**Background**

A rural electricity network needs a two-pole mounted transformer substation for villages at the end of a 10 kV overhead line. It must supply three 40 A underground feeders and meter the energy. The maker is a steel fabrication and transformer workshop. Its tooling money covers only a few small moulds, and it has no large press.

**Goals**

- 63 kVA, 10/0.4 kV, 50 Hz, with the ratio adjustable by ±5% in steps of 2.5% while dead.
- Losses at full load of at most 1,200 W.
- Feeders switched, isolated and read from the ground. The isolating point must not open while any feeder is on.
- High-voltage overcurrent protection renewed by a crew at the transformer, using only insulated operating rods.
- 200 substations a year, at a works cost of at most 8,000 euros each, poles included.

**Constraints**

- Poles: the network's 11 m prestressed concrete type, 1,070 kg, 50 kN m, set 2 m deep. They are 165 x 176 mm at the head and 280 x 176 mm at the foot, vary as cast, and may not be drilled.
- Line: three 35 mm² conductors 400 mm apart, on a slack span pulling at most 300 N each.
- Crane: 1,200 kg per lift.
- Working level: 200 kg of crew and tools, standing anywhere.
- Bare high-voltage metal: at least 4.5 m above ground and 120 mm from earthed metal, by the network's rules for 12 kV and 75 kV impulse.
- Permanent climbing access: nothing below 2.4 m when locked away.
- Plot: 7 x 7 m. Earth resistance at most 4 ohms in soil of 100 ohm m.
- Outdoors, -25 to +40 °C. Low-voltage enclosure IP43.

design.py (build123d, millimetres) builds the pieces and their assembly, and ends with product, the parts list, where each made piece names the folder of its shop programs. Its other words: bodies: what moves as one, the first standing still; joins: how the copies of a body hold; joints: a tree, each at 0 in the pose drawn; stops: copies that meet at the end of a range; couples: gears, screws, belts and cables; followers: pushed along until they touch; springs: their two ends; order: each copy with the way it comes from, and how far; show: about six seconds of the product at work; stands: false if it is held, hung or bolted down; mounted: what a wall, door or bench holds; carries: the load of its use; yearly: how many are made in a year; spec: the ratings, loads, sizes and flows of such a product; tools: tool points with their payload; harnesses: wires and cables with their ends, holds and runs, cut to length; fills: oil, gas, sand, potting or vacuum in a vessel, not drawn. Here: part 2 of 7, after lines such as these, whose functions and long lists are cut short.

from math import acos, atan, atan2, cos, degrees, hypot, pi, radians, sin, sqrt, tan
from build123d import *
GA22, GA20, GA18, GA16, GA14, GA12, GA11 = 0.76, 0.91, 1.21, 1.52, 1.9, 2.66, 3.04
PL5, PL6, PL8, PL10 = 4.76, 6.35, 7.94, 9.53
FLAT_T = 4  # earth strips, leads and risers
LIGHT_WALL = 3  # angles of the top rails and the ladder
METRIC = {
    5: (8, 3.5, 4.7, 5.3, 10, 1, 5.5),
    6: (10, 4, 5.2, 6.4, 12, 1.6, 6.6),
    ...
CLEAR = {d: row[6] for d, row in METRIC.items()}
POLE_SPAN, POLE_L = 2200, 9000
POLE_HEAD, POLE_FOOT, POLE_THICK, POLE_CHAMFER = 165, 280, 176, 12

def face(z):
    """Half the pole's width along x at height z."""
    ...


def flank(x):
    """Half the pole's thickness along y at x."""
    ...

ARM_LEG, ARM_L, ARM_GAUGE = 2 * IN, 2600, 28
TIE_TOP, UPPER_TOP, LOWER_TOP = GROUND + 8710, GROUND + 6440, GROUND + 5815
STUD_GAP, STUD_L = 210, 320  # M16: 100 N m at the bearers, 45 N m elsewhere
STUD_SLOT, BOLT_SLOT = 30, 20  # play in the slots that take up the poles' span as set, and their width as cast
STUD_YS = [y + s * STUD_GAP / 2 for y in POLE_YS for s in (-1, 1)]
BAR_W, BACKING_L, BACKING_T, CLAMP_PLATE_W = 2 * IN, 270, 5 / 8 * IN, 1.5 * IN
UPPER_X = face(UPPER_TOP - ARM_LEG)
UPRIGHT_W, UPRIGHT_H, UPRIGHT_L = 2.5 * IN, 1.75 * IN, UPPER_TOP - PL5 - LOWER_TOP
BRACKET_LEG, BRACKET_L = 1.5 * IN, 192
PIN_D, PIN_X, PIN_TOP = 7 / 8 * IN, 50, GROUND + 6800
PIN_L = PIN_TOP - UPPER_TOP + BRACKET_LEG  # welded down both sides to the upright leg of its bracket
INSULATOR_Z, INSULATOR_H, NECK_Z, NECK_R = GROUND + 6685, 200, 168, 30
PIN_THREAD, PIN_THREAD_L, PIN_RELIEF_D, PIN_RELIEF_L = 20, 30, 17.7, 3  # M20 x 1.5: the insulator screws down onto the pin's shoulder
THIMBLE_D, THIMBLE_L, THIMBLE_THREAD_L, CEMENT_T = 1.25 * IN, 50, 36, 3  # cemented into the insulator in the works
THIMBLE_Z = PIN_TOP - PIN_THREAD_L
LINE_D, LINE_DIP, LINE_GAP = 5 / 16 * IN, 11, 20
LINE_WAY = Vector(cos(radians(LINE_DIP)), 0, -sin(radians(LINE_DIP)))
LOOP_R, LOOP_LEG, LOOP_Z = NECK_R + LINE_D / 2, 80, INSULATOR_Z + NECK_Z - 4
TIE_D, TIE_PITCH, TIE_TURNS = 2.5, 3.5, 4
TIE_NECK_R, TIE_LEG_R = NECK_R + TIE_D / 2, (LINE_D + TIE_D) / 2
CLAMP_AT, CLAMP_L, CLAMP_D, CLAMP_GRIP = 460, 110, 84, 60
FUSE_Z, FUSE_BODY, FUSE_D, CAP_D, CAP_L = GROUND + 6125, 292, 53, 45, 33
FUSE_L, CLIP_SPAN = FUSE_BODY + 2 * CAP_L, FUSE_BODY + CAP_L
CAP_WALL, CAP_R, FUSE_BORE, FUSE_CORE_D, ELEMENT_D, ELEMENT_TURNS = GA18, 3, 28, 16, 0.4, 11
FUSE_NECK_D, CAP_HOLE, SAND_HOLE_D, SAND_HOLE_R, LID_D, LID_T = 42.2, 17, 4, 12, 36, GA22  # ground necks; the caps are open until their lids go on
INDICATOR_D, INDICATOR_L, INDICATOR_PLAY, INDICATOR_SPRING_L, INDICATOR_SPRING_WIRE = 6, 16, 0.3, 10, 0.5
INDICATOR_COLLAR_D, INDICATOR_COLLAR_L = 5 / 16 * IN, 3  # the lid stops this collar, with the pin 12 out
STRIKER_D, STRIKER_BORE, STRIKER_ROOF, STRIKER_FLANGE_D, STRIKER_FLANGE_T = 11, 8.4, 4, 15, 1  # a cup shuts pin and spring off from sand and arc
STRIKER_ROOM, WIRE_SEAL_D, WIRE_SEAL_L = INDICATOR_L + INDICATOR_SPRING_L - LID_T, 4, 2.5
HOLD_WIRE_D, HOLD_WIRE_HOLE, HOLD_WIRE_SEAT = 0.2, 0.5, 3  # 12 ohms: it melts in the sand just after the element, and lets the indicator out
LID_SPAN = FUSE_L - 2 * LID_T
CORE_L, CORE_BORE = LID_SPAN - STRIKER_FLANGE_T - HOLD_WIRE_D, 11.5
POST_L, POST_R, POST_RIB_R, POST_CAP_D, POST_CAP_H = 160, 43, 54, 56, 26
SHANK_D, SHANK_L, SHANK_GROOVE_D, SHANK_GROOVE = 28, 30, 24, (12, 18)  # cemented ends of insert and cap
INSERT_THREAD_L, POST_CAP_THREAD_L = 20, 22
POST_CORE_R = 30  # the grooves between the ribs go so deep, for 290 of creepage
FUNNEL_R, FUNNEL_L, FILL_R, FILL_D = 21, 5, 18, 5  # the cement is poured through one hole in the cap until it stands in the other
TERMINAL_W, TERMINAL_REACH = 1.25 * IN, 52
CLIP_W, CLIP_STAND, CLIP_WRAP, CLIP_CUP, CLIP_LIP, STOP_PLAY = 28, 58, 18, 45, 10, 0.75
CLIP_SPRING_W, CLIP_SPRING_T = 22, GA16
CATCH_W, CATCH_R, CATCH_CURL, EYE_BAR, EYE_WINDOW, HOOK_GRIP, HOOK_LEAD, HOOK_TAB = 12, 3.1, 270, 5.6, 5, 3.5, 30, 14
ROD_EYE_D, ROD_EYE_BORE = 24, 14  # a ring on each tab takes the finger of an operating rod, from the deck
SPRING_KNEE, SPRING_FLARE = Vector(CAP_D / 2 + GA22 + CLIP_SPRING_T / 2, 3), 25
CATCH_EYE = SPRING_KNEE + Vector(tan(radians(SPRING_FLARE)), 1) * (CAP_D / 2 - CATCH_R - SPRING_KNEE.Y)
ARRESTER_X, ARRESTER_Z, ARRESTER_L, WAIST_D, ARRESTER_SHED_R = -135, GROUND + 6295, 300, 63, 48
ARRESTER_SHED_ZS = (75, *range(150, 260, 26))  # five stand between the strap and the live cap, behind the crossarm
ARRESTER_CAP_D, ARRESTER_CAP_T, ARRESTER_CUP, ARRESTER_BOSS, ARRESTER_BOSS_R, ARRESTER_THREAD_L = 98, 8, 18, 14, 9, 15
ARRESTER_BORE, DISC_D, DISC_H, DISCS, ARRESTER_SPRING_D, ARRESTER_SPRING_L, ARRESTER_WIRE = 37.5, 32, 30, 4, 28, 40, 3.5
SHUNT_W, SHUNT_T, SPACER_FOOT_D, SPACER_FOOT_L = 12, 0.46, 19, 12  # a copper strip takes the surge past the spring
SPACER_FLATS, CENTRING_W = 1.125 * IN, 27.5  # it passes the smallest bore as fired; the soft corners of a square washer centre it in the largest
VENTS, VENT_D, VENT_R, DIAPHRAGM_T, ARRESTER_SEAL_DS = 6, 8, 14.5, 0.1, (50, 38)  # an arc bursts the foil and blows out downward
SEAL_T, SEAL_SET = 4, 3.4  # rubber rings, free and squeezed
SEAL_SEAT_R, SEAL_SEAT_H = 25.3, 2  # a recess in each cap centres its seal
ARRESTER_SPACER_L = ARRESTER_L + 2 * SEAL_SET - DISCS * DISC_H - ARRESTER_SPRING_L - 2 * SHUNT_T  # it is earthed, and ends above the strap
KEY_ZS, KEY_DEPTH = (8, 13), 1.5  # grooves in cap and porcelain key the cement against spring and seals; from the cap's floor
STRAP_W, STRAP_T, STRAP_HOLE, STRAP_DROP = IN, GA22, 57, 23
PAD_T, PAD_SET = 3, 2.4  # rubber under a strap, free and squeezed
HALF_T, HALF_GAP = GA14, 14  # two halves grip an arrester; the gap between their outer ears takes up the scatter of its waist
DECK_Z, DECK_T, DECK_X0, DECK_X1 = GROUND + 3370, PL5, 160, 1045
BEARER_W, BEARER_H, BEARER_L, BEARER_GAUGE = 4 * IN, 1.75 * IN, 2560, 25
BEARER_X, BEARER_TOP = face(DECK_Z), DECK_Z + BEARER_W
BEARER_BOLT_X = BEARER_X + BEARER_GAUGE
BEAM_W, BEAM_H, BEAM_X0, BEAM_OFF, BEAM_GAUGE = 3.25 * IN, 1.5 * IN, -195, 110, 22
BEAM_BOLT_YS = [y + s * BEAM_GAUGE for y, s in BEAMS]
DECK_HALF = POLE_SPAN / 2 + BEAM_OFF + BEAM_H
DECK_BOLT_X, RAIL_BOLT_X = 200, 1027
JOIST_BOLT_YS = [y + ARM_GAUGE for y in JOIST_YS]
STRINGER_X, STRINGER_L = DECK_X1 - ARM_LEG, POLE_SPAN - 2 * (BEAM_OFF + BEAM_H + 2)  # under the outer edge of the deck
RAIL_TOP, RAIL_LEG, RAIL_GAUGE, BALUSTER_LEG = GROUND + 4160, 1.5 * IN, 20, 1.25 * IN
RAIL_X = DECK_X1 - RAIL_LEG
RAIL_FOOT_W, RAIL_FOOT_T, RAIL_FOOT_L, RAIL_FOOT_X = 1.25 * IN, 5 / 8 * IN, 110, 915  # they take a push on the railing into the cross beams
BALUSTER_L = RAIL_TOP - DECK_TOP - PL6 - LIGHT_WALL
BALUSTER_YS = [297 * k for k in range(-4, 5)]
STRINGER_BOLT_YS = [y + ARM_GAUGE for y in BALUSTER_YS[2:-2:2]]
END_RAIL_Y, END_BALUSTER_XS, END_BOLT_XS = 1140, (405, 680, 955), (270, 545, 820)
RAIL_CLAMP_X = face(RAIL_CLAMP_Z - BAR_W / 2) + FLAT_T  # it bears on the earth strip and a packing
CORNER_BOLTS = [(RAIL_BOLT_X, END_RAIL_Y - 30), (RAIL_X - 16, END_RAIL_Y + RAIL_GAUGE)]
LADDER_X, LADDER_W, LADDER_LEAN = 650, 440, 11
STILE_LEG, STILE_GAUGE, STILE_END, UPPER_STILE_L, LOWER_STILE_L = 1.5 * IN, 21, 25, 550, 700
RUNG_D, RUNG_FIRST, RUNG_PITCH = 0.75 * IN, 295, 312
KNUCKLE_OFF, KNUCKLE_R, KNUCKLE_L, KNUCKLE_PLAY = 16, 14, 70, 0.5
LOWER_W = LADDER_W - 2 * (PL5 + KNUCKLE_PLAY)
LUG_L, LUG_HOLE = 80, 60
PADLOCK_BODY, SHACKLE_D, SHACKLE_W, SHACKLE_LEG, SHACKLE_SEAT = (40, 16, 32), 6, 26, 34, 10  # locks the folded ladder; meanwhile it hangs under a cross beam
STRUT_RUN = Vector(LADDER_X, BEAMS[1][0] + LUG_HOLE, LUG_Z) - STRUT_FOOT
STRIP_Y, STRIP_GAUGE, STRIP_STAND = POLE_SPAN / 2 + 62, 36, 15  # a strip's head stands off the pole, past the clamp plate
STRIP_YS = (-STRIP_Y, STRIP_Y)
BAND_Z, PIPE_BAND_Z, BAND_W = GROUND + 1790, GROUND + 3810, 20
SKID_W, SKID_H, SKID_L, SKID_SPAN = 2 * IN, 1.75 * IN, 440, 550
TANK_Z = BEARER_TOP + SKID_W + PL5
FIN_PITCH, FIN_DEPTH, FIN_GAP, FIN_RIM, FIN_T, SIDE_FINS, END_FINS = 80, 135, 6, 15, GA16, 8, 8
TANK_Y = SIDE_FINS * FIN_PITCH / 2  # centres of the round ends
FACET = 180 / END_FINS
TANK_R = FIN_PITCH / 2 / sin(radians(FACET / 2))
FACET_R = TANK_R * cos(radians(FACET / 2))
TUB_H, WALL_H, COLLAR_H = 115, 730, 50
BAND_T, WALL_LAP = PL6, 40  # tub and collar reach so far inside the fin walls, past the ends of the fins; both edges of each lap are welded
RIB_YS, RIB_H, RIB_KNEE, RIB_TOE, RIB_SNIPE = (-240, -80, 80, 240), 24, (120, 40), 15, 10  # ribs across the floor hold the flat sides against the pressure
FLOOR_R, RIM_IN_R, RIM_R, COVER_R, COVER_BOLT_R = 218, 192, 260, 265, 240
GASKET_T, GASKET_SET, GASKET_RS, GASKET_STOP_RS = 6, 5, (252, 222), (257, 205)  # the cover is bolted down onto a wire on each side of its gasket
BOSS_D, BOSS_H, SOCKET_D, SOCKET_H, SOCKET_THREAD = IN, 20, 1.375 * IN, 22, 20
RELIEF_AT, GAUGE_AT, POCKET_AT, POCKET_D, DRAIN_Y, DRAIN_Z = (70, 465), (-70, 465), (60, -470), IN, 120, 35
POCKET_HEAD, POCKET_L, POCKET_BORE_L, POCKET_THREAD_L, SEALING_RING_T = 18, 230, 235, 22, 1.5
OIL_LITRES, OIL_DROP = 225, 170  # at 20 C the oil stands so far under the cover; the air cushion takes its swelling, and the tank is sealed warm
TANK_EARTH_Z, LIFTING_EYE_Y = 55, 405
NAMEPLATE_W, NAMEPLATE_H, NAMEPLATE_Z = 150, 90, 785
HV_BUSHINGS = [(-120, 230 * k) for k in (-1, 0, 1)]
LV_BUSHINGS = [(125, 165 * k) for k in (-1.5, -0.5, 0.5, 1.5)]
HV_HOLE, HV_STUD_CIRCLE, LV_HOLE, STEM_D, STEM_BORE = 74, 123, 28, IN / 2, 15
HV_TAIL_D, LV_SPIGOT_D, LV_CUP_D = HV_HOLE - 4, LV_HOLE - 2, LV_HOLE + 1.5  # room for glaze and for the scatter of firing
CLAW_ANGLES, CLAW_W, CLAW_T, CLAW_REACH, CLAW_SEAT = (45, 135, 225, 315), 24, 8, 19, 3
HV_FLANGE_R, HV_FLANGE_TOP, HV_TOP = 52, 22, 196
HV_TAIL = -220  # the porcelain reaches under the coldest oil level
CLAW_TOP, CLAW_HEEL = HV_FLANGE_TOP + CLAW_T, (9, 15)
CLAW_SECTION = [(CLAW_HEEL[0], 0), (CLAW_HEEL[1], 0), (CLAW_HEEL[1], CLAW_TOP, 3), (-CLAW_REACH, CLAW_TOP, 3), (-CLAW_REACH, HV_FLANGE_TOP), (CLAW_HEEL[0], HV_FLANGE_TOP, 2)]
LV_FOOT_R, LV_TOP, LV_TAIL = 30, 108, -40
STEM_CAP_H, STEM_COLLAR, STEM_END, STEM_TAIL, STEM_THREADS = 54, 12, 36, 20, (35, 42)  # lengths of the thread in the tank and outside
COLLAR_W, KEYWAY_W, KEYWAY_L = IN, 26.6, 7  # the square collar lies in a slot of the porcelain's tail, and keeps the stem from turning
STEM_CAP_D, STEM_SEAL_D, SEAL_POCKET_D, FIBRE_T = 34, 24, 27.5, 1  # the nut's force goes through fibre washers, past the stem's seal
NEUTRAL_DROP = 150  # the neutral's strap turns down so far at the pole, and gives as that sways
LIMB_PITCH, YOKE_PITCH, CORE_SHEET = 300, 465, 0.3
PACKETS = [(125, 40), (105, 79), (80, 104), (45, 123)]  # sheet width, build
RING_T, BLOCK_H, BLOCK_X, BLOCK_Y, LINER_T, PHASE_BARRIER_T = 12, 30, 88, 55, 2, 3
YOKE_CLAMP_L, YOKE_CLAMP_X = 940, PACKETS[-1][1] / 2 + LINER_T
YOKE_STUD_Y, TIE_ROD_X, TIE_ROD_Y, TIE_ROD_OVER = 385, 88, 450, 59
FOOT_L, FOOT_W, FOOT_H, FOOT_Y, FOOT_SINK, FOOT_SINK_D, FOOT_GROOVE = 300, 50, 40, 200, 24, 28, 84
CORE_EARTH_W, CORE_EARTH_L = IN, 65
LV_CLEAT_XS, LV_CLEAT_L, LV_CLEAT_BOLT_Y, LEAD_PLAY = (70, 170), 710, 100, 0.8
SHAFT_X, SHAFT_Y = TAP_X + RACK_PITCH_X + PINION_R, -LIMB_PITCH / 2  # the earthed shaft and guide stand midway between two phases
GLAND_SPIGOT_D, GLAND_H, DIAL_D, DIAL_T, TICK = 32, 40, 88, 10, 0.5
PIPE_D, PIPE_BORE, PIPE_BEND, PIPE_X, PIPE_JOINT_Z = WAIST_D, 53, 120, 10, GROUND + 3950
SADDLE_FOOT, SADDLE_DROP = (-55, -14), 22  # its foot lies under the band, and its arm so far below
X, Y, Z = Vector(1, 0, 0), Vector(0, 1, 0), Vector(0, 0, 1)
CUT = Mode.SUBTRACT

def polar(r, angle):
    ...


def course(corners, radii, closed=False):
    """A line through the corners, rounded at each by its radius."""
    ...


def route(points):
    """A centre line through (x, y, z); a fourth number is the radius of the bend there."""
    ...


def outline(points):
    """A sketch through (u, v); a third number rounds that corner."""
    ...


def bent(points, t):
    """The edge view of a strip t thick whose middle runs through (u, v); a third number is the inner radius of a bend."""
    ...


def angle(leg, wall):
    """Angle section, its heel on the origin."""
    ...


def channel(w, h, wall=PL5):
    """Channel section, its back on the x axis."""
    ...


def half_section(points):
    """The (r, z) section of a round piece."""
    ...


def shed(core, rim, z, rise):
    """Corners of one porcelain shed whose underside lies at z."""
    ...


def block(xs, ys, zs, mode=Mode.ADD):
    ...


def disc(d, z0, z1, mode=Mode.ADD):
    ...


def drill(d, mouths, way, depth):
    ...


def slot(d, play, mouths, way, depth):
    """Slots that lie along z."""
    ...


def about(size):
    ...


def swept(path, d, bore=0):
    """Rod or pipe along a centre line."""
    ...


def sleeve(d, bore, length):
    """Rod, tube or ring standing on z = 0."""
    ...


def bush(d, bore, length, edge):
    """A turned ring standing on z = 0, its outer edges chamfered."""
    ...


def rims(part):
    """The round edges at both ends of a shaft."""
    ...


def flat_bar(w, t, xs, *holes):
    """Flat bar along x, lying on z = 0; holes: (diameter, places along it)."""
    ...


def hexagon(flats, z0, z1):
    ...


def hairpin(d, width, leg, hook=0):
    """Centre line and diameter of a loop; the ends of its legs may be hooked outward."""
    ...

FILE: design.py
def banding(z, over=()):
    """A band round a pole, its earth strip and the corners of what else lies on its -y side."""
    a, c, strip = face(z), POLE_CHAMFER, POLE_SPAN / 2 - STRIP_Y
    corners = [(a, flank(a) - c), (a - c, flank(a - c)), (c - a, flank(c - a)), (-a, flank(-a) - c), (-a, c - flank(-a)), (c - a, -flank(c - a)), *over, (a - c, -flank(a - c))]
    inside = outline(corners + [(a + FLAT_T, strip + y) for y in about(BAR_W)])
    outside = offset(inside, GA22)
    with BuildPart() as p:
        extrude(outside, BAND_W)
        extrude(inside, BAND_W, mode=CUT)
    return p.part


def make_pole_band():
    return banding(BAND_Z)


def make_pipe_band():
    return banding(PIPE_BAND_Z, [(PIPE_X + x, -flank(PIPE_X + x) - PL5) for x in SADDLE_FOOT])


TANK_EARTH_WAY = polar(1, -FACET / 2)
TANK_EARTH_AT = Vector(0, -TANK_Y) + TANK_EARTH_WAY * FACET_R


def make_tank_strap():
    x = face(TANK_Z + TANK_EARTH_Z - STRAP_W / 2) + 1.5 * FLAT_T
    eye, along = TANK_EARTH_AT + TANK_EARTH_WAY * (BOSS_H + FLAT_T / 2), Z.cross(TANK_EARTH_WAY)
    knee, tip = eye - along * ((eye.X - x) / along.X), eye + along * 18
    with BuildPart() as p:
        extrude(bent([(x, -STRIP_Y - BAR_W / 2), (x, knee.Y, 12), (tip.X, tip.Y)], FLAT_T), STRAP_W / 2, both=True)
        drill(CLEAR[10], [eye - TANK_EARTH_WAY * FLAT_T], TANK_EARTH_WAY, 2 * FLAT_T)
    return p.part


def make_neutral_strap():
    # Its eye is tinned and left unpainted; only its toe is welded to the pole's strip
    heel, toe = (STRIP_Y + y - LV_BUSHINGS[-1][1] for y in about(BAR_W))
    with BuildPart() as p:
        extrude(Plane.XZ * bent([(-18, FLAT_T / 2), (heel, FLAT_T / 2, 12), (heel, -NEUTRAL_DROP, 12), (toe, -NEUTRAL_DROP)], FLAT_T), STRAP_W / 2, both=True)
        drill(CLEAR[12], [(0, 0)], Z, FLAT_T)
    return p.part


# ---------------------------------------------------------------- steelwork


def make_crossarm():
    with BuildPart() as p:
        extrude(angle(ARM_LEG, PL5), ARM_L / 2, both=True)
        slot(CLEAR[16], STUD_SLOT, [(0, ARM_GAUGE, y) for y in STUD_YS], X, PL5)
        drill(CLEAR[10], [(STRIP_GAUGE, 0, y) for y in STRIP_YS], Y, PL5)
    return p.part


def make_backing_bar():
    return flat_bar(BAR_W, BACKING_T, about(BACKING_L), (CLEAR[16], about(STUD_GAP)))


def make_clamp_plate():
    # It lies inside an angle or channel and takes the pull of both studs to the pole
    return flat_bar(CLAMP_PLATE_W, PL10, about(BACKING_L), (CLEAR[16], about(STUD_GAP)))


def make_upright():
    with BuildPart() as p:
        extrude(channel(UPRIGHT_W, UPRIGHT_H), UPRIGHT_L)
        drill(CLEAR[12], [(0, 0, FUSE_Z - LOWER_TOP + z) for z in about(CLIP_SPAN)], Y, PL5)
        drill(CLEAR[10], [(0, 0, FUSE_Z - LOWER_TOP)], Y, PL5)  # earth bolt of the fuse base
    return p.part


def make_arrester_bracket():
    with BuildPart() as p:
        extrude(angle(BRACKET_LEG, PL5), -BRACKET_L)
        drill(CLEAR[8], [(STRAP_DROP, 0, ARRESTER_X + STRAP_HOLE - UPPER_X)], Y, PL5)
    return p.part


def make_insulator_pin():
    shoulder = PIN_L - PIN_THREAD_L
    with BuildPart() as p:
        disc(PIN_THREAD, shoulder + PIN_RELIEF_L, PIN_L)
        chamfer(p.edges().sort_by(Axis.Z)[-1], 1.2)
        disc(PIN_RELIEF_D, shoulder, PIN_L - 2)
        disc(PIN_D, 0, shoulder)
    return p.part


def make_bearer():
    with BuildPart() as p:
        extrude(channel(BEARER_W, BEARER_H), BEARER_L / 2, both=True)
        slot(CLEAR[16], STUD_SLOT, [(0, 0, y) for y in STUD_YS], Y, PL5)
        drill(CLEAR[12], [(-BEARER_W / 2, BEARER_GAUGE, y) for y in BEAM_BOLT_YS + JOIST_BOLT_YS], X, PL5)
        drill(CLEAR[12], [(BEARER_W / 2, BEARER_GAUGE, y) for y in about(SKID_SPAN)], -X, PL5)
        drill(CLEAR[10], [(BEARER_W / 2, BEARER_GAUGE, y) for y in STRIP_YS], -X, BEARER_W)
    return p.part


def make_cross_beam():
    # Drilled through both flanges, so that one piece serves either side of a pole
    with BuildPart() as p:
        extrude(Plane.XY.offset(BEAM_X0) * channel(BEAM_W, BEAM_H), DECK_X1 - BEAM_X0)
        drill(CLEAR[12], [(-BEAM_W / 2, BEAM_GAUGE, BEARER_BOLT_X)], X, BEAM_W)
        slot(CLEAR[12], BOLT_SLOT, [(-BEAM_W / 2, BEAM_GAUGE, -BEARER_BOLT_X)], X, BEAM_W)
        drill(CLEAR[10], [(-BEAM_W / 2, BEAM_GAUGE, x) for x in (DECK_BOLT_X, RAIL_FOOT_X, RAIL_BOLT_X)], X, BEAM_W)
    return p.part


def make_joist():
    with BuildPart() as p:
        extrude(Plane.XY.offset(BEARER_X) * angle(ARM_LEG, PL5), STRINGER_X - BEARER_X)
        drill(CLEAR[12], [(0, ARM_GAUGE, BEARER_BOLT_X)], X, PL5)
    return p.part


def make_stringer():
    with BuildPart() as p:
        extrude(angle(ARM_LEG, PL5), STRINGER_L / 2, both=True)
        drill(CLEAR[10], [(RAIL_BOLT_X - STRINGER_X, 0, y) for y in STRINGER_BOLT_YS], Y, PL5)
    return p.part


DECK_BOLTS, FOOT_BOLTS = ([(x, y) for y in BEAM_BOLT_YS] for x in (DECK_BOLT_X, RAIL_FOOT_X))
RAIL_BOLTS = [(RAIL_BOLT_X, y) for y in BEAM_BOLT_YS + STRINGER_BOLT_YS]
END_BOLTS = [(x, END_RAIL_Y + RAIL_GAUGE) for x in END_BOLT_XS]


def make_deck():
    with BuildPart() as p:
        block((DECK_X0, DECK_X1), (-DECK_HALF, DECK_HALF), (0, DECK_T))
        drill(CLEAR[10], DECK_BOLTS + FOOT_BOLTS + RAIL_BOLTS + END_BOLTS, Z, DECK_T)
    return p.part


def make_top_rail():
    with BuildPart() as p:
        extrude(angle(RAIL_LEG, LIGHT_WALL), BALUSTER_YS[-1] + BALUSTER_LEG / 2, both=True)
        drill(CLEAR[8], [(CORNER_BOLTS[0][0] - RAIL_X, 0, CORNER_BOLTS[0][1])], Y, LIGHT_WALL)
    return p.part


def make_toe_rail():
    with BuildPart() as p:
        extrude(angle(RAIL_LEG, PL6), DECK_HALF, both=True)
        drill(CLEAR[10], [(0, x - RAIL_X, y) for x, y in RAIL_BOLTS], X, PL6)
    return p.part


def make_rail_foot():
    return flat_bar(RAIL_FOOT_W, RAIL_FOOT_T, (-RAIL_FOOT_L, 0), (CLEAR[10], [RAIL_FOOT_X - RAIL_X]))


def make_end_top_rail():
    with BuildPart() as p:
        extrude(Plane.XY.offset(RAIL_X) * angle(RAIL_LEG, LIGHT_WALL), RAIL_CLAMP_X + BACKING_T - RAIL_X)
        drill(CLEAR[8], [(0, RAIL_GAUGE, CORNER_BOLTS[1][0])], X, LIGHT_WALL)
    return p.part


def make_end_toe_rail():
    with BuildPart() as p:
        extrude(Plane.XY.offset(DECK_X0) * angle(RAIL_LEG, PL6), RAIL_X - DECK_X0)
        drill(CLEAR[10], [(RAIL_GAUGE, 0, x) for x in END_BOLT_XS], Y, PL6)
    return p.part


def make_baluster():
    with BuildPart() as p:
        extrude(angle(BALUSTER_LEG, PL6), BALUSTER_L)
    return p.part


def make_corner_plate():
    (x0, y0), (x1, y1) = CORNER_BOLTS
    with BuildPart() as p:
        extrude(outline([(x0 + 15, y0 - 15, 4), (x0 + 15, y1 + 15, 4), (x1 - 15, y1 + 15, 4), (x1 - 15, y1 - 15, 4), (x0 - 15, y0 - 15, 4)]), GA11)
        drill(CLEAR[8], CORNER_BOLTS, Z, GA11)
    return p.part


def make_beam_lug():
    return flat_bar(BAR_W, PL5, (0, LUG_L), (CLEAR[10], [LUG_HOLE]))


def make_upper_stile():
    with BuildPart() as p:
        extrude(angle(STILE_LEG, LIGHT_WALL), UPPER_STILE_L / 2, both=True)
        drill(CLEAR[10], [(0, STILE_GAUGE, z) for z in about(UPPER_STILE_L - 2 * STILE_END)], X, LIGHT_WALL)
        drill(10, [(STILE_GAUGE + (LADDER_W - LOWER_W) / 2, 0, 0)], Y, LIGHT_WALL)  # for the padlock
    return p.part


def make_lower_stile():
    with BuildPart() as p:
        extrude(angle(STILE_LEG, LIGHT_WALL), LOWER_STILE_L / 2, both=True)
        drill(10, [(STILE_GAUGE, 0, z) for z in about(LOWER_STILE_L - UPPER_STILE_L)], Y, LIGHT_WALL)  # for the padlock
    return p.part


def make_upper_rung():
    return sleeve(RUNG_D, 0, LADDER_W - 2 * LIGHT_WALL)


def make_lower_rung():
    return sleeve(RUNG_D, 0, LOWER_W - 2 * LIGHT_WALL)


def make_ladder_knuckle():
    r, low, high, back = KNUCKLE_R, KNUCKLE_OFF - KNUCKLE_R, KNUCKLE_OFF + KNUCKLE_R, 4 - STILE_LEG
    with BuildPart() as p:
        extrude(outline([(4, back, 3), (KNUCKLE_L, back, 3), (KNUCKLE_L, -4, 6), (14, high, 12), (-r, high, r), (-r, low, r), (4, low, 3)]), PL5 / 2, both=True)
        with Locations((0, KNUCKLE_OFF)):
            Hole(10.3 / 2)
        with Locations((STILE_END, -STILE_GAUGE)):
            Hole(CLEAR[10] / 2)
    return p.part


def make_ladder_strut():
    with BuildPart() as p:
        extrude(angle(STILE_LEG, LIGHT_WALL), STRUT_RUN.length / 2 + 18, both=True)
        drill(CLEAR[10], [(0, STILE_GAUGE, z) for z in about(STRUT_RUN.length)], X, LIGHT_WALL)
    return p.part


def make_padlock_shackle():
    return swept(*hairpin(SHACKLE_D, SHACKLE_W, SHACKLE_LEG))


def make_padlock_body():
    w, t, h = PADLOCK_BODY
    with BuildPart() as p:
        with BuildSketch(Plane.XY.offset(SHACKLE_SEAT)):
            RectangleRounded(w, t, 4)
        extrude(amount=-h)
        drill(SHACKLE_D, [(x, 0) for x in about(SHACKLE_W)], Z, SHACKLE_SEAT)
        block(about(8), about(2), (-h, 0), CUT)  # keyway
    return p.part


# ---------------------------------------------------------------- HV gear


def cement_key(r, way):
    """Corners of a groove in a face of that radius, upward; it goes outward (way 1) or inward (-1)."""
    (low, high), floor = KEY_ZS, r + way * KEY_DEPTH
    return [(r, low), (floor, low), (floor, high), (r, high)]


def thimble_socket():
    """Corners of the insulator's grooved socket, from its mouth at z = 0."""
    r, roof = THIMBLE_D / 2 + CEMENT_T, THIMBLE_L + CEMENT_T
    return [(r, 0), *cement_key(r, 1), (r, roof), (0, roof)]


def thimble_skin():
    r = THIMBLE_D / 2
    return [(r, 0), *cement_key(r, -1), (r, THIMBLE_L, 1.5), (0, THIMBLE_L)]


def make_pin_insulator():
    socket = [(r, z + THIMBLE_Z - INSULATOR_Z) for r, z in reversed(thimble_socket())]
    with BuildPart() as p:
        revolve(half_section([
            *socket, (22, 30, 20), (36, 0, 3), (50, 0, 4), (50, 14, 6), (38, 34, 10),
            *shed(38, 76, 62, 26), *shed(42, 85, 96, 26), *shed(42, 80, 128, 24)[:3],
            (NECK_R, NECK_Z - 13, 5), (NECK_R, NECK_Z + 13, 4), (43, NECK_Z + 17, 4), (40, INSULATOR_H, 9), (0, INSULATOR_H),
        ]), Axis.Z)
    return p.part


def make_thimble():
    # Its groove and its knurled end key into the cement
    with BuildPart() as p:
        revolve(half_section([(0, 0), *thimble_skin()]), Axis.Z)
        drill(PIN_THREAD, [(0, 0)], Z, THIMBLE_THREAD_L)
    return p.part


def make_pin_cement():
    with BuildPart() as p:
        revolve(half_section(thimble_skin() + thimble_socket()[::-1]), Axis.Z)
    return p.part


def loop_line():
    """The line's dead end: half a turn round the back of the neck, both legs in the clamp."""
    legs = [[Vector(-LOOP_R, s * LOOP_R), Vector(LOOP_LEG, s * LOOP_R), *[LINE_WAY * (CLAMP_AT + far) + Y * (s * LINE_GAP / 2) for far in (-30, CLAMP_GRIP)]] for s in (1, -1)]
    radii = [LOOP_R, 200, 200, 0]
    return course(legs[0][::-1] + legs[1], radii[::-1] + radii)


def make_line_loop():
    return swept(loop_line(), LINE_D)


def tie_line():
    """Once round the neck over the loop, then down to each leg and wound along it."""
    neck = Edge.make_helix(TIE_PITCH, TIE_PITCH, TIE_NECK_R, center=(0, 0, TIE_LEG_R))
    edges = [neck]
    for start, s in ((neck @ 0, -1), (neck @ 1, 1)):
        side = Vector(TIE_NECK_R, s * (LOOP_R + TIE_LEG_R))
        edges += course([start, side + Z * start.Z, side], [0, start.Z, 0]).edges()
        edges.append(Plane((TIE_NECK_R, s * LOOP_R), x_dir=Y * s, z_dir=X) * Edge.make_helix(TIE_PITCH, TIE_TURNS * TIE_PITCH, TIE_LEG_R, lefthand=s > 0))
    return Wire(edges)


def make_tie_wire():
    return swept(tie_line(), TIE_D)


def make_line_clamp():
    with BuildPart() as p:
        revolve(half_section([(0, 0), (20, 0, 3), (CLAMP_D / 2, 50, 30), (CLAMP_D / 2, 92, 20), (14, CLAMP_L, 4), (0, CLAMP_L)]), Axis.Z)
        drill(LINE_D, [(x, 0) for x in about(LINE_GAP)], Z, CLAMP_GRIP)
    return p.part


def post_socket():
    """Corners of a socket in the post's end, from its floor to its mouth at z = 0."""
    r, deep = SHANK_D / 2 + CEMENT_T, SHANK_L + CEMENT_T
    return [(0, deep), (r, deep), (r, FUNNEL_L), (FUNNEL_R, FUNNEL_L), (FUNNEL_R, 0)]


def make_post_insulator():
    core, head = POST_CORE_R, POST_L - 16
    ribs = [corner for z in (48, 84, 120) for corner in ((core, z - 13, 3), (POST_RIB_R, z - 9, 8), (POST_RIB_R, z + 9, 8), (core, z + 13, 3))]
    with BuildPart() as p:
        revolve(half_section([
            *post_socket(), (POST_R, 0, 3), (POST_R, 22, 4), (core, 25, 3), *ribs, (core, head - 2, 3), (POST_R, head, 3), (POST_R, head + 7, 4),
            (POST_CAP_D / 2 + 5, POST_L, 4), *[(r, POST_L - z) for r, z in reversed(post_socket())],
        ]), Axis.Z)
    return p.part


def keyed_shank():
    """Corners of a cemented shank with its groove, from its root at z = 0; its end is knurled."""
    r, neck, (low, high) = SHANK_D / 2, SHANK_GROOVE_D / 2, SHANK_GROOVE
    return [(r, 0), (r, low), (neck, low), (neck, high), (r, high), (r, SHANK_L, 1.5), (0, SHANK_L)]


def make_post_insert():
    with BuildPart() as p:
        revolve(half_section([(0, 0), *keyed_shank()]), Axis.Z)
        drill(12, [(0, 0)], Z, INSERT_THREAD_L)  # M12
    return p.part


def make_post_cap():
    with BuildPart() as p:
        revolve(half_section([(0, -POST_CAP_H), (POST_CAP_D / 2, -POST_CAP_H, 4), (POST_CAP_D / 2, 0), *keyed_shank()]), Axis.Z)
        drill(10, [(0, 0, -POST_CAP_H)], Z, POST_CAP_THREAD_L)  # M10
        drill(FILL_D, [(x, 0) for x in (-FILL_R, FILL_R)], -Z, POST_CAP_H)
    return p.part


def make_post_cement():
    with BuildPart() as p:
        revolve(half_section(keyed_shank() + post_socket()), Axis.Z)
    return p.part


def make_fuse_terminal():
    return flat_bar(TERMINAL_W, PL5, (-20, TERMINAL_REACH + 14), (CLEAR[10], [0]), (CLEAR[8], [TERMINAL_REACH]))


def clip_lip():
    """Root and tip of a jaw's lead-in, from the axis of the cap."""
    neck = polar((CAP_D + GA22) / 2, CLIP_WRAP) + polar(1.6, 90 + CLIP_WRAP)
    return neck, neck + polar(CLIP_LIP, 90 - CLIP_WRAP)


def make_fuse_clip():
    r, (neck, tip) = (CAP_D + GA22) / 2, clip_lip()
    waist = polar(r, -CLIP_CUP) + polar(3, -90 - CLIP_CUP)
    belly = polar(r / cos(radians(CLIP_WRAP + CLIP_CUP) / 2), (CLIP_WRAP - CLIP_CUP) / 2)
    leg = [(waist.X, GA22 / 2 - CLIP_STAND, 2), (waist.X, waist.Y, 4), (belly.X, belly.Y, CAP_D / 2), (neck.X, neck.Y, 4), (tip.X, tip.Y)]
    with BuildPart() as p:
        extrude(Plane.YZ * bent([(-u, *rest) for u, *rest in reversed(leg)] + leg, GA22), CLIP_W / 2, both=True)
        drill(CLEAR[10], [(0, 0, -CLIP_STAND)], Z, GA22)
    return p.part


def make_clip_spring():
    # It lies under the terminal, out of the current's way, and presses both jaws onto the cap; the catch hangs in the window of its longer leg
    t, (y, knee, _), tip = CLIP_SPRING_T, SPRING_KNEE, CATCH_EYE + polar(EYE_BAR / 2, 90 - SPRING_FLARE)
    foot = -CLIP_STAND - PL5 - t / 2
    with BuildPart() as p:
        extrude(Plane.YZ * bent([(-y, knee), (-y, foot, 4 * t), (y, foot, 4 * t), (y, knee, 4 * t), (tip.X, tip.Y)], t), CLIP_SPRING_W / 2, both=True)
        drill(CLEAR[10], [(0, 0, foot - t / 2)], Z, t)
        with Locations(Pos(0, CATCH_EYE.X, CATCH_EYE.Y) * Rot(-SPRING_FLARE, 0, 0)):
            block(about(CATCH_W + 0.6), about(2 * t), (-EYE_WINDOW, -EYE_BAR / 2), CUT)
    return p.part


def make_fuse_catch(curl=CATCH_CURL):
    # It lies across the cap, and its hook snaps over the lip of the far jaw; the eye is curled shut in its window
    top, lip, along = (CAP_D + GA22) / 2, clip_lip()[1] + polar(GA22, -CLIP_WRAP), polar(1, 90 - CLIP_WRAP)
    corner = lip + along * ((top - lip.Y) / along.Y)
    nose = lip - along * (HOOK_GRIP + (CATCH_R + GA22 / 2) * tan(radians(CLIP_WRAP + HOOK_LEAD) / 2))
    tab, ring = (nose + polar(HOOK_TAB + more, HOOK_LEAD - 90) for more in (0, ROD_EYE_BORE / 2 + 1))
    across = polar(1, HOOK_LEAD)
    with BuildPart() as p:
        extrude(Plane.YZ * bent([(CATCH_EYE.X, top), (-corner.X, top, CATCH_R), (-nose.X, nose.Y, CATCH_R), (-tab.X, tab.Y)], GA22), CATCH_W / 2, both=True)
        revolve(p.faces().sort_by(Axis.Y)[-1], Axis((0, CATCH_EYE.X, CATCH_EYE.Y), -X), curl)
        with BuildSketch(Plane((0, -ring.X, ring.Y), x_dir=X, z_dir=(0, -across.X, across.Y))):
            Circle(ROD_EYE_D / 2)
            Circle(ROD_EYE_BORE / 2, mode=CUT)
        extrude(amount=GA22 / 2, both=True)
    return p.part


def make_fuse_stop():
    x = CAP_L / 2 + STOP_PLAY + PL5 / 2
    with BuildPart() as p:
        extrude(Plane.XZ * bent([(-CLIP_W / 2, PL5 / 2), (x, PL5 / 2, PL5), (x, CLIP_STAND - INDICATOR_D / 2 - 2)], PL5), 11, both=True)  # it leaves the indicator free
        drill(CLEAR[10], [(0, 0)], Z, PL5)
    return p.part


def make_fuse_tube():
    end, body, neck = LID_SPAN / 2 - CAP_WALL, FUSE_BODY / 2, FUSE_NECK_D / 2
    with BuildPart() as p:
        revolve(half_section([(FUSE_BORE / 2, -end), (neck, -end, CAP_R), (neck, -body), (FUSE_D / 2, -body, 2), (FUSE_D / 2, body, 2), (neck, body), (neck, end, CAP_R), (FUSE_BORE / 2, end)]), Axis.Z)
    return p.part


def make_fuse_cap():
    # z = 0 is the end of the fuse; the element is soldered in the middle hole, and the sand goes in by the small ones
    r, hole, floor = CAP_D / 2, CAP_HOLE / 2, LID_T + CAP_WALL
    with BuildPart() as p:
        revolve(half_section([(hole, LID_T), (r, LID_T, CAP_R + CAP_WALL), (r, CAP_L), (r - CAP_WALL, CAP_L), (r - CAP_WALL, floor, CAP_R), (hole, floor)]), Axis.Z)
        drill(SAND_HOLE_D, [(x, 0) for x in (-SAND_HOLE_R, SAND_HOLE_R)], Z, floor)
    return p.part


def make_fuse_lid():
    return sleeve(LID_D, 0, LID_T)


def make_indicator_lid():
    return sleeve(LID_D, INDICATOR_D + INDICATOR_PLAY, LID_T)


def make_indicator():
    # Flush with the lower lid, under a drop of lacquer; once the fuse has blown, the spring holds its collar on the lid
    with BuildPart() as p:
        disc(INDICATOR_D, 0, INDICATOR_L)
        disc(INDICATOR_COLLAR_D, INDICATOR_L - INDICATOR_COLLAR_L, INDICATOR_L)
        drill(HOLD_WIRE_HOLE, [(0, 0, INDICATOR_L)], -Z, HOLD_WIRE_SEAT)
    return p.part


def make_striker_cup():
    top = STRIKER_ROOM + STRIKER_ROOF
    with BuildPart() as p:
        disc(STRIKER_D, 0, top)
        chamfer(p.edges().sort_by(Axis.Z)[-1], 1)
        disc(STRIKER_FLANGE_D, 0, STRIKER_FLANGE_T)
        drill(STRIKER_BORE, [(0, 0)], Z, STRIKER_ROOM)
        drill(WIRE_SEAL_D, [(0, 0, top)], -Z, WIRE_SEAL_L)
        Hole(HOLD_WIRE_HOLE / 2)
    return p.part


def make_wire_seal():
    return sleeve(WIRE_SEAL_D, HOLD_WIRE_D, WIRE_SEAL_L)


def make_indicator_spring():
    return sleeve(INDICATOR_COLLAR_D, INDICATOR_COLLAR_D - 2 * INDICATOR_SPRING_WIRE, INDICATOR_SPRING_L)


def hold_wire_line():
    """Drawn tight, bent over the end of the core and soldered under the lid."""
    top = LID_T + HOLD_WIRE_D / 2
    return route([(0, 0, FUSE_L - INDICATOR_L + HOLD_WIRE_SEAT), (0, 0, top, 1), (FUSE_CORE_D / 2 - 0.1, 0, top)])


def make_hold_wire():
    return swept(hold_wire_line(), HOLD_WIRE_D)


def make_fuse_core():
    return sleeve(FUSE_CORE_D, CORE_BORE, CORE_L)


def make_fuse_element():
    return sleeve(FUSE_CORE_D + 2 * ELEMENT_D, FUSE_CORE_D, LID_SPAN)


def make_arrester_housing():
    r = WAIST_D / 2
    foot = [(ARRESTER_BORE / 2, 0), (r, 0), *[(x, z - SEAL_SET) for x, z in cement_key(r, -1)]]
    sheds = [corner for z in ARRESTER_SHED_ZS for corner in shed(r, ARRESTER_SHED_R, z, 14)]
    with BuildPart() as p:
        revolve(half_section([*foot, *sheds, *[(x, ARRESTER_L - z) for x, z in reversed(foot)]]), Axis.Z)
    return p.part


def make_arrester_cap():
    cup, rim, boss = WAIST_D / 2 + CEMENT_T, ARRESTER_CAP_D / 2, -ARRESTER_CAP_T - ARRESTER_BOSS
    with BuildPart() as p:
        revolve(half_section([
            (0, boss), (ARRESTER_BOSS_R, boss, 1), (ARRESTER_BOSS_R, -ARRESTER_CAP_T, 1), (rim, -ARRESTER_CAP_T, 4), (rim, 4, 4), (cup + 4, ARRESTER_CUP),
            (cup, ARRESTER_CUP), *cement_key(cup, 1)[::-1], (cup, SEAL_SEAT_H), (SEAL_SEAT_R, SEAL_SEAT_H), (SEAL_SEAT_R, 0), (0, 0),
        ]), Axis.Z)
        drill(8, [(0, 0, boss)], Z, ARRESTER_THREAD_L)  # M8
    return p.part


def make_vent_cap():
    cap = make_arrester_cap()
    with BuildPart() as p:
        add(cap)
        drill(VENT_D, [polar(VENT_R, 360 * k / VENTS) for k in range(VENTS)], -Z, ARRESTER_CAP_T)
    return p.part


def make_diaphragm():
    return sleeve(ARRESTER_SEAL_DS[0], 0, DIAPHRAGM_T)


def make_arrester_cement():
    r, cup = WAIST_D / 2, WAIST_D / 2 + CEMENT_T
    with BuildPart() as p:
        revolve(half_section([(r, SEAL_SET), (cup, SEAL_SET), *cement_key(cup, 1), (cup, ARRESTER_CUP), (r, ARRESTER_CUP), *cement_key(r, -1)[::-1]]), Axis.Z)
    return p.part


def make_arrester_seal():
    return sleeve(*ARRESTER_SEAL_DS, SEAL_T)


def make_varistor():
    return sleeve(DISC_D, 0, DISC_H)


def make_arrester_spacer():
    with BuildPart() as p:
        disc(SPACER_FOOT_D, DIAPHRAGM_T, SPACER_FOOT_L)  # it leaves the vents free
        chamfer(p.edges().sort_by(Axis.Z)[0], 0.5)
        hexagon(SPACER_FLATS, SPACER_FOOT_L, ARRESTER_SPACER_L)  # gas passes its flats
    return p.part


def make_centring_washer():
    return flat_bar(CENTRING_W, SEAL_T, about(CENTRING_W), (SPACER_FOOT_D - 0.4, [0]))


def make_arrester_spring():
    return sleeve(ARRESTER_SPRING_D, ARRESTER_SPRING_D - 2 * ARRESTER_WIRE, ARRESTER_SPRING_L)


def make_spring_shunt():
    t, tip = SHUNT_T, -ARRESTER_SPRING_D / 2
    back, low, high = 1 + t / 2 - tip, -t / 2, ARRESTER_SPRING_L + t / 2
    with BuildPart() as p:
        extrude(Plane.XZ * bent([(tip, low), (back, low, 1), (back, high, 1), (tip, high)], t), SHUNT_W / 2, both=True)
    return p.part


def make_strap_pad():
    return sleeve(WAIST_D + PAD_SET + PAD_T, WAIST_D + PAD_SET - PAD_T, STRAP_W)

def strap_quarter(t, gap, lean):
    """The middle of a strap t thick, from the tip of an ear that stands half the gap off the axis, toward its crown."""
    inside, ear, lean = WAIST_D / 2 + PAD_SET, (gap + t) / 2, radians(lean)
    r = inside + t / 2
    return [(STRAP_HOLE + 13, ear), ((r - ear * sin(lean)) / cos(lean), ear, 2), (r * (1 - sin(lean)) / cos(lean), r, inside)]


def make_clamp_strap():
    *half, (x, r, inside) = strap_quarter(STRAP_T, PL5, 12)
    half += [(x, r, inside), (-r, r, inside)]
    with BuildPart() as p:
        extrude(bent(half + [(u, -v, *rest) for u, v, *rest in reversed(half)], STRAP_T), STRAP_W / 2, both=True)
        drill(CLEAR[8], [(STRAP_HOLE, -PL5)], Y, 2 * PL5)
    return p.part


def make_clamp_half():
    with BuildPart() as p:
        extrude(bent(strap_quarter(HALF_T, PL5, 25) + [(-u, *rest) for u, *rest in reversed(strap_quarter(HALF_T, HALF_GAP, 32))], HALF_T), STRAP_W / 2, both=True)
        drill(CLEAR[8], [(x, 0) for x in (-STRAP_HOLE, STRAP_HOLE)], Y, HALF_GAP)
    return p.part


# ---------------------------------------------------------------- transformer tank


def round_end(r, side=1):
    """Corners of one end of the tank, clockwise."""
    return [(polar(r, 180 - k * FACET) + Y * TANK_Y) * side for k in range(END_FINS + 1)]


COVER_BOLTS = [*round_end(COVER_BOLT_R), *round_end(COVER_BOLT_R, -1), *[Vector(s * COVER_BOLT_R, k * FIN_PITCH - TANK_Y) for s in (-1, 1) for k in range(1, SIDE_FINS)]]


def oval(r, inner=0):
    with BuildSketch(mode=Mode.PRIVATE) as sketch:
        SlotCenterToCenter(2 * TANK_Y, 2 * r, rotation=90)
        if inner:
            SlotCenterToCenter(2 * TANK_Y, 2 * inner, rotation=90, mode=CUT)
    return sketch.sketch


def tank_band(height):
    # Its outside follows the inside of the fin walls
    x, corners = TANK_R - BAND_T / 2, round_end(TANK_R * (1 - BAND_T / 2 / FACET_R))[1:-1]
    y = TANK_Y - BAND_T / 2 * tan(radians(FACET / 4))
    with BuildPart() as p:
        extrude(bent([(-x, 0), (-x, y, BAND_T), *[(c.X, c.Y, BAND_T) for c in corners], (x, y, BAND_T), (x, 0)], BAND_T), height + WALL_LAP)
    return p.part


def fin_wall(fins):
    with BuildPart() as p:
        block((0, fins * FIN_PITCH), (0, FIN_T), (0, WALL_H))
        with Locations(*[((k + 0.5) * FIN_PITCH, 0) for k in range(fins)]):
            block(about(FIN_GAP + 2 * FIN_T), (0, FIN_DEPTH + FIN_T), (FIN_RIM, WALL_H - FIN_RIM))
            block(about(FIN_GAP), (0, FIN_DEPTH), (FIN_RIM + FIN_T, WALL_H - FIN_RIM - FIN_T), CUT)
    return p.part


def make_side_wall():
    return fin_wall(SIDE_FINS)


def make_end_wall():
    # The round ends are welded from flat panels of one fin each
    return fin_wall(1)


def make_tank_tub():
    return tank_band(TUB_H)


def make_tank_collar():
    return tank_band(COLLAR_H)


def make_drain_tub():
    tub = tank_band(TUB_H)
    with BuildPart() as p:
        add(tub)
        drill(SOCKET_THREAD + 1, [(0, DRAIN_Y, DRAIN_Z)], -X, FLOOR_R)
    return p.part


def make_tank_floor():
    with BuildPart() as p:
        extrude(oval(FLOOR_R), PL5)
    return p.part


def make_floor_rib():
    # Low under the yoke and its clamps; the oil drains through its cut corners
    x = TANK_R - BAND_T
    half = [(x - RIB_SNIPE, 0), (x, RIB_SNIPE), (x, TUB_H + RIB_SNIPE), (x - RIB_TOE, TUB_H + RIB_SNIPE, 6), (*RIB_KNEE, 20), (YOKE_CLAMP_X, RIB_H, 20)]
    with BuildPart() as p:
        extrude(outline(half + [(-u, *rest) for u, *rest in reversed(half)]), PL6 / 2, both=True)
    return p.part


def make_tank_rim():
    with BuildPart() as p:
        extrude(oval(RIM_R, RIM_IN_R), PL8)
        drill(CLEAR[10], COVER_BOLTS, Z, PL8)
    return p.part


def make_skid():
    with BuildPart() as p:
        extrude(channel(SKID_W, SKID_H), SKID_L / 2, both=True)
        slot(CLEAR[12], BOLT_SLOT, [(-SKID_W / 2, BEARER_GAUGE, x) for x in (-BEARER_BOLT_X, BEARER_BOLT_X)], X, PL5)
    return p.part


def make_cover_gasket():
    with BuildPart() as p:
        extrude(oval(*GASKET_RS), GASKET_T)
        drill(CLEAR[10], COVER_BOLTS, Z, GASKET_T)
    return p.part


def gasket_stop_line(r):
    y = TANK_Y + r
    return route([(r, 0.5, 0), (r, y, 0, r), (-r, y, 0, r), (-r, -y, 0, r), (r, -y, 0, r), (r, -0.5, 0)])


def make_outer_gasket_stop():
    return swept(gasket_stop_line(GASKET_STOP_RS[0]), GASKET_SET)


def make_inner_gasket_stop():
    return swept(gasket_stop_line(GASKET_STOP_RS[1]), GASKET_SET)


def make_tank_cover():
    with BuildPart() as p:
        extrude(oval(COVER_R), PL6)
        drill(CLEAR[10], COVER_BOLTS, Z, PL6)
        drill(HV_HOLE, HV_BUSHINGS, Z, PL6)
        drill(LV_HOLE, LV_BUSHINGS, Z, PL6)
        drill(GLAND_SPIGOT_D + 0.3, [(SHAFT_X, SHAFT_Y)], Z, PL6)
        drill(SOCKET_THREAD + 1, [RELIEF_AT, GAUGE_AT], Z, PL6)
        drill(POCKET_D + 0.3, [POCKET_AT], Z, PL6)
    return p.part


def make_lifting_eye():
    with BuildPart() as p:
        extrude(outline([(-40, 0), (40, 0), (24, 60, 22), (-24, 60, 22)]), PL8 / 2, both=True)
        with Locations((0, 32)):
            Hole(15)
    return p.part


def make_boss():
    return bush(BOSS_D, 10, BOSS_H, 0.5)  # M10


def make_oil_socket():
    return bush(SOCKET_D, SOCKET_THREAD, SOCKET_H, 1)  # M20 x 1.5


def make_thermometer_pocket():
    with BuildPart() as p:
        disc(POCKET_D, -POCKET_L, POCKET_HEAD)
        chamfer(rims(p), 1)
        drill(10.2, [(0, 0, POCKET_HEAD)], -Z, POCKET_BORE_L)
        drill(12, [(0, 0, POCKET_HEAD)], -Z, POCKET_THREAD_L)  # M12, for its plug
    return p.part


def make_relief_valve():
    with BuildPart() as p:
        disc(SOCKET_THREAD, -16, 0)
        hexagon(30, 0, 10)
        revolve(half_section([(0, 10), (13, 10), (13, 24), (22, 24), (22, 42, 6), (0, 42)]), Axis.Z)
        disc(12, -16, 20, CUT)
    return p.part


def make_oil_gauge():
    level = -SEALING_RING_T - SOCKET_H - PL6 - OIL_DROP
    with BuildPart() as p:
        disc(17, level - 20, level + 20)
        disc(4, level, -16)
        disc(SOCKET_THREAD, -16, 0)
        hexagon(30, 0, 10)
        revolve(half_section([(0, 10), (14, 10), (14, 66, 8), (0, 66)]), Axis.Z)
    return p.part


def make_drain_valve():
    with BuildPart() as p:
        disc(SOCKET_THREAD, -16, 0)
        hexagon(30, 0, 12)
        disc(24, 12, 34)
        hexagon(27, 34, 50)
        disc(12, -16, 30, CUT)
    return p.part


def make_nameplate():
    with BuildPart() as p:
        with BuildSketch():
            RectangleRounded(NAMEPLATE_W, NAMEPLATE_H, 4)
        extrude(amount=GA18)
    return p.part


# ---------------------------------------------------------------- bushings


def keyway(floor):
    block(about(KEYWAY_W), about(HV_TAIL_D), (floor - KEYWAY_L, floor), CUT)


def make_hv_bushing():
    bore, tail, flange = STEM_BORE / 2, HV_TAIL_D / 2, HV_FLANGE_TOP + CLAW_SEAT
    with BuildPart() as p:
        revolve(half_section([
            (bore, HV_TAIL - KEYWAY_L), (25, HV_TAIL - KEYWAY_L, 4), (tail, -25, 20), (tail, SEAL_SET), (HV_FLANGE_R, SEAL_SET, 2), (HV_FLANGE_R, flange, 2), (33, flange, 5),
            *shed(33, 60, 88, 26), *shed(30, 60, 148, 26), (26, HV_TOP, 4), (bore, HV_TOP),
        ]), Axis.Z)
        with PolarLocations(HV_STUD_CIRCLE / 2, len(CLAW_ANGLES), CLAW_ANGLES[0]):
            block((-CLAW_REACH - 1, 0), about(CLAW_W + 0.6), (HV_FLANGE_TOP, flange), CUT)  # seats of the claws
        keyway(HV_TAIL)
    return p.part


def make_lv_bushing():
    bore, spigot = STEM_BORE / 2, LV_SPIGOT_D / 2
    with BuildPart() as p:
        revolve(half_section([(bore, -20), (spigot, -20, 1), (spigot, SEAL_SET), (LV_FOOT_R, SEAL_SET, 2), (LV_FOOT_R, 16, 5), (24, 24, 5), *shed(24, 37, 48, 22), (20, LV_TOP, 2.5), (bore, LV_TOP)]), Axis.Z)
    return p.part


def make_lv_bushing_foot():
    bore, cup, top = STEM_BORE / 2, LV_CUP_D / 2, -PL6 - SEAL_SET
    with BuildPart() as p:
        revolve(half_section([(bore, LV_TAIL - KEYWAY_L), (24, LV_TAIL - KEYWAY_L, 3), (LV_FOOT_R, -22, 5), (LV_FOOT_R, top, 2), (cup, top), (cup, -24), (bore, -24)]), Axis.Z)
        keyway(LV_TAIL)
    return p.part


def stem(tail, top):
    low, high = tail - FIBRE_T - STEM_COLLAR - STEM_TAIL, top + SEAL_SET + STEM_CAP_H + STEM_END
    with BuildPart() as p:
        disc(12, low, high)  # M12 at both ends
        chamfer(rims(p), 1.2)
        disc(STEM_D, low + STEM_THREADS[0] + 3, high - STEM_THREADS[1] - 3)
    return p.part


def make_stem_collar():
    with BuildPart() as p:
        with BuildSketch():
            RectangleRounded(COLLAR_W, COLLAR_W, 2)
        extrude(amount=STEM_COLLAR)
        Hole(12 / 2)  # M12, screwed on and soldered
    return p.part


def make_collar_washer():
    return sleeve(25, METRIC[12][3], FIBRE_T)


def make_cap_washer():
    return sleeve(STEM_CAP_D + 1, SEAL_POCKET_D, FIBRE_T)


def make_hv_stem():
    return stem(HV_TAIL, HV_TOP)


def make_lv_stem():
    return stem(LV_TAIL, LV_TOP)


def make_stem_cap():
    # z = 0 is the roof of the seal's pocket
    bore, pocket, r, rim = METRIC[12][3] / 2, SEAL_POCKET_D / 2, STEM_CAP_D / 2, FIBRE_T - SEAL_SET
    with BuildPart() as p:
        revolve(half_section([(bore, 0), (pocket, 0), (pocket, rim), (r, rim, 0.5), (r, 6, 3), (10, 13, 3), (10, STEM_CAP_H, 0.5), (bore, STEM_CAP_H)]), Axis.Z)
    return p.part


def make_stem_seal():
    return sleeve(STEM_SEAL_D, STEM_D - 0.4, SEAL_T)


def make_hv_gasket():
    return sleeve(2 * HV_FLANGE_R - 4, HV_TAIL_D - 1.5, SEAL_T)


def make_lv_gasket():
    return sleeve(2 * LV_FOOT_R - 4, LV_SPIGOT_D - 0.6, SEAL_T)


def make_bushing_claw():
    with BuildPart() as p:
        extrude(Plane.XZ * outline(CLAW_SECTION), CLAW_W / 2, both=True)
        drill(CLEAR[10], [(0, 0)], Z, CLAW_TOP)
    return p.part


# ---------------------------------------------------------------- core and coils


def packets(sheet):
    """A stepped stack of mitred strips; sheet gives the corners of a strip from half its width."""
    with BuildPart() as p:
        for width, build in PACKETS:
            extrude(Plane.YZ * outline(sheet(width / 2)), build / 2, both=True)
    return p.part


def make_yoke():
    y = LIMB_PITCH
    return packets(lambda h: [(-y - h, h), (h - y, -h), (-h, -h), (0, 0), (h, -h), (y - h, -h), (y + h, h)])


def make_outer_limb():
    z = YOKE_PITCH / 2
    return packets(lambda h: [(h, -z - h), (h, z + h), (-h, z - h), (-h, h - z)])


def make_middle_limb():
    z = YOKE_PITCH / 2
    return packets(lambda h: [(0, -z), (h, h - z), (h, z - h), (0, z), (-h, z - h), (-h, h - z)])


def make_yoke_clamp():
    with BuildPart() as p:
        extrude(channel(BEARER_W, BEARER_H), YOKE_CLAMP_L / 2, both=True)
        drill(CLEAR[12], [(0, 0, y) for y in (-YOKE_STUD_Y, YOKE_STUD_Y)], Y, PL5)
        drill(CLEAR[12], [(-BEARER_W / 2, TIE_ROD_X - YOKE_CLAMP_X, y) for y in (-TIE_ROD_Y, TIE_ROD_Y)], X, BEARER_W)
        drill(CLEAR[10], [(-BEARER_W / 2, TIE_ROD_X - YOKE_CLAMP_X, y) for y in (-FOOT_Y, -LV_CLEAT_BOLT_Y, LV_CLEAT_BOLT_Y, FOOT_Y)], X, BEARER_W)
    return p.part


def make_clamp_liner():
    with BuildPart() as p:
        block(about(2 * YOKE_STUD_Y + 50), about(BEARER_W), (0, LINER_T))
        drill(CLEAR[12], [(-YOKE_STUD_Y, 0), (YOKE_STUD_Y, 0)], Z, LINER_T)
        with Locations((-FOOT_Y, BEARER_W / 2)):
            block(about(CORE_EARTH_W + 2), (-CORE_EARTH_L - 1, 0), (0, LINER_T), CUT)  # for the core's earth
    return p.part
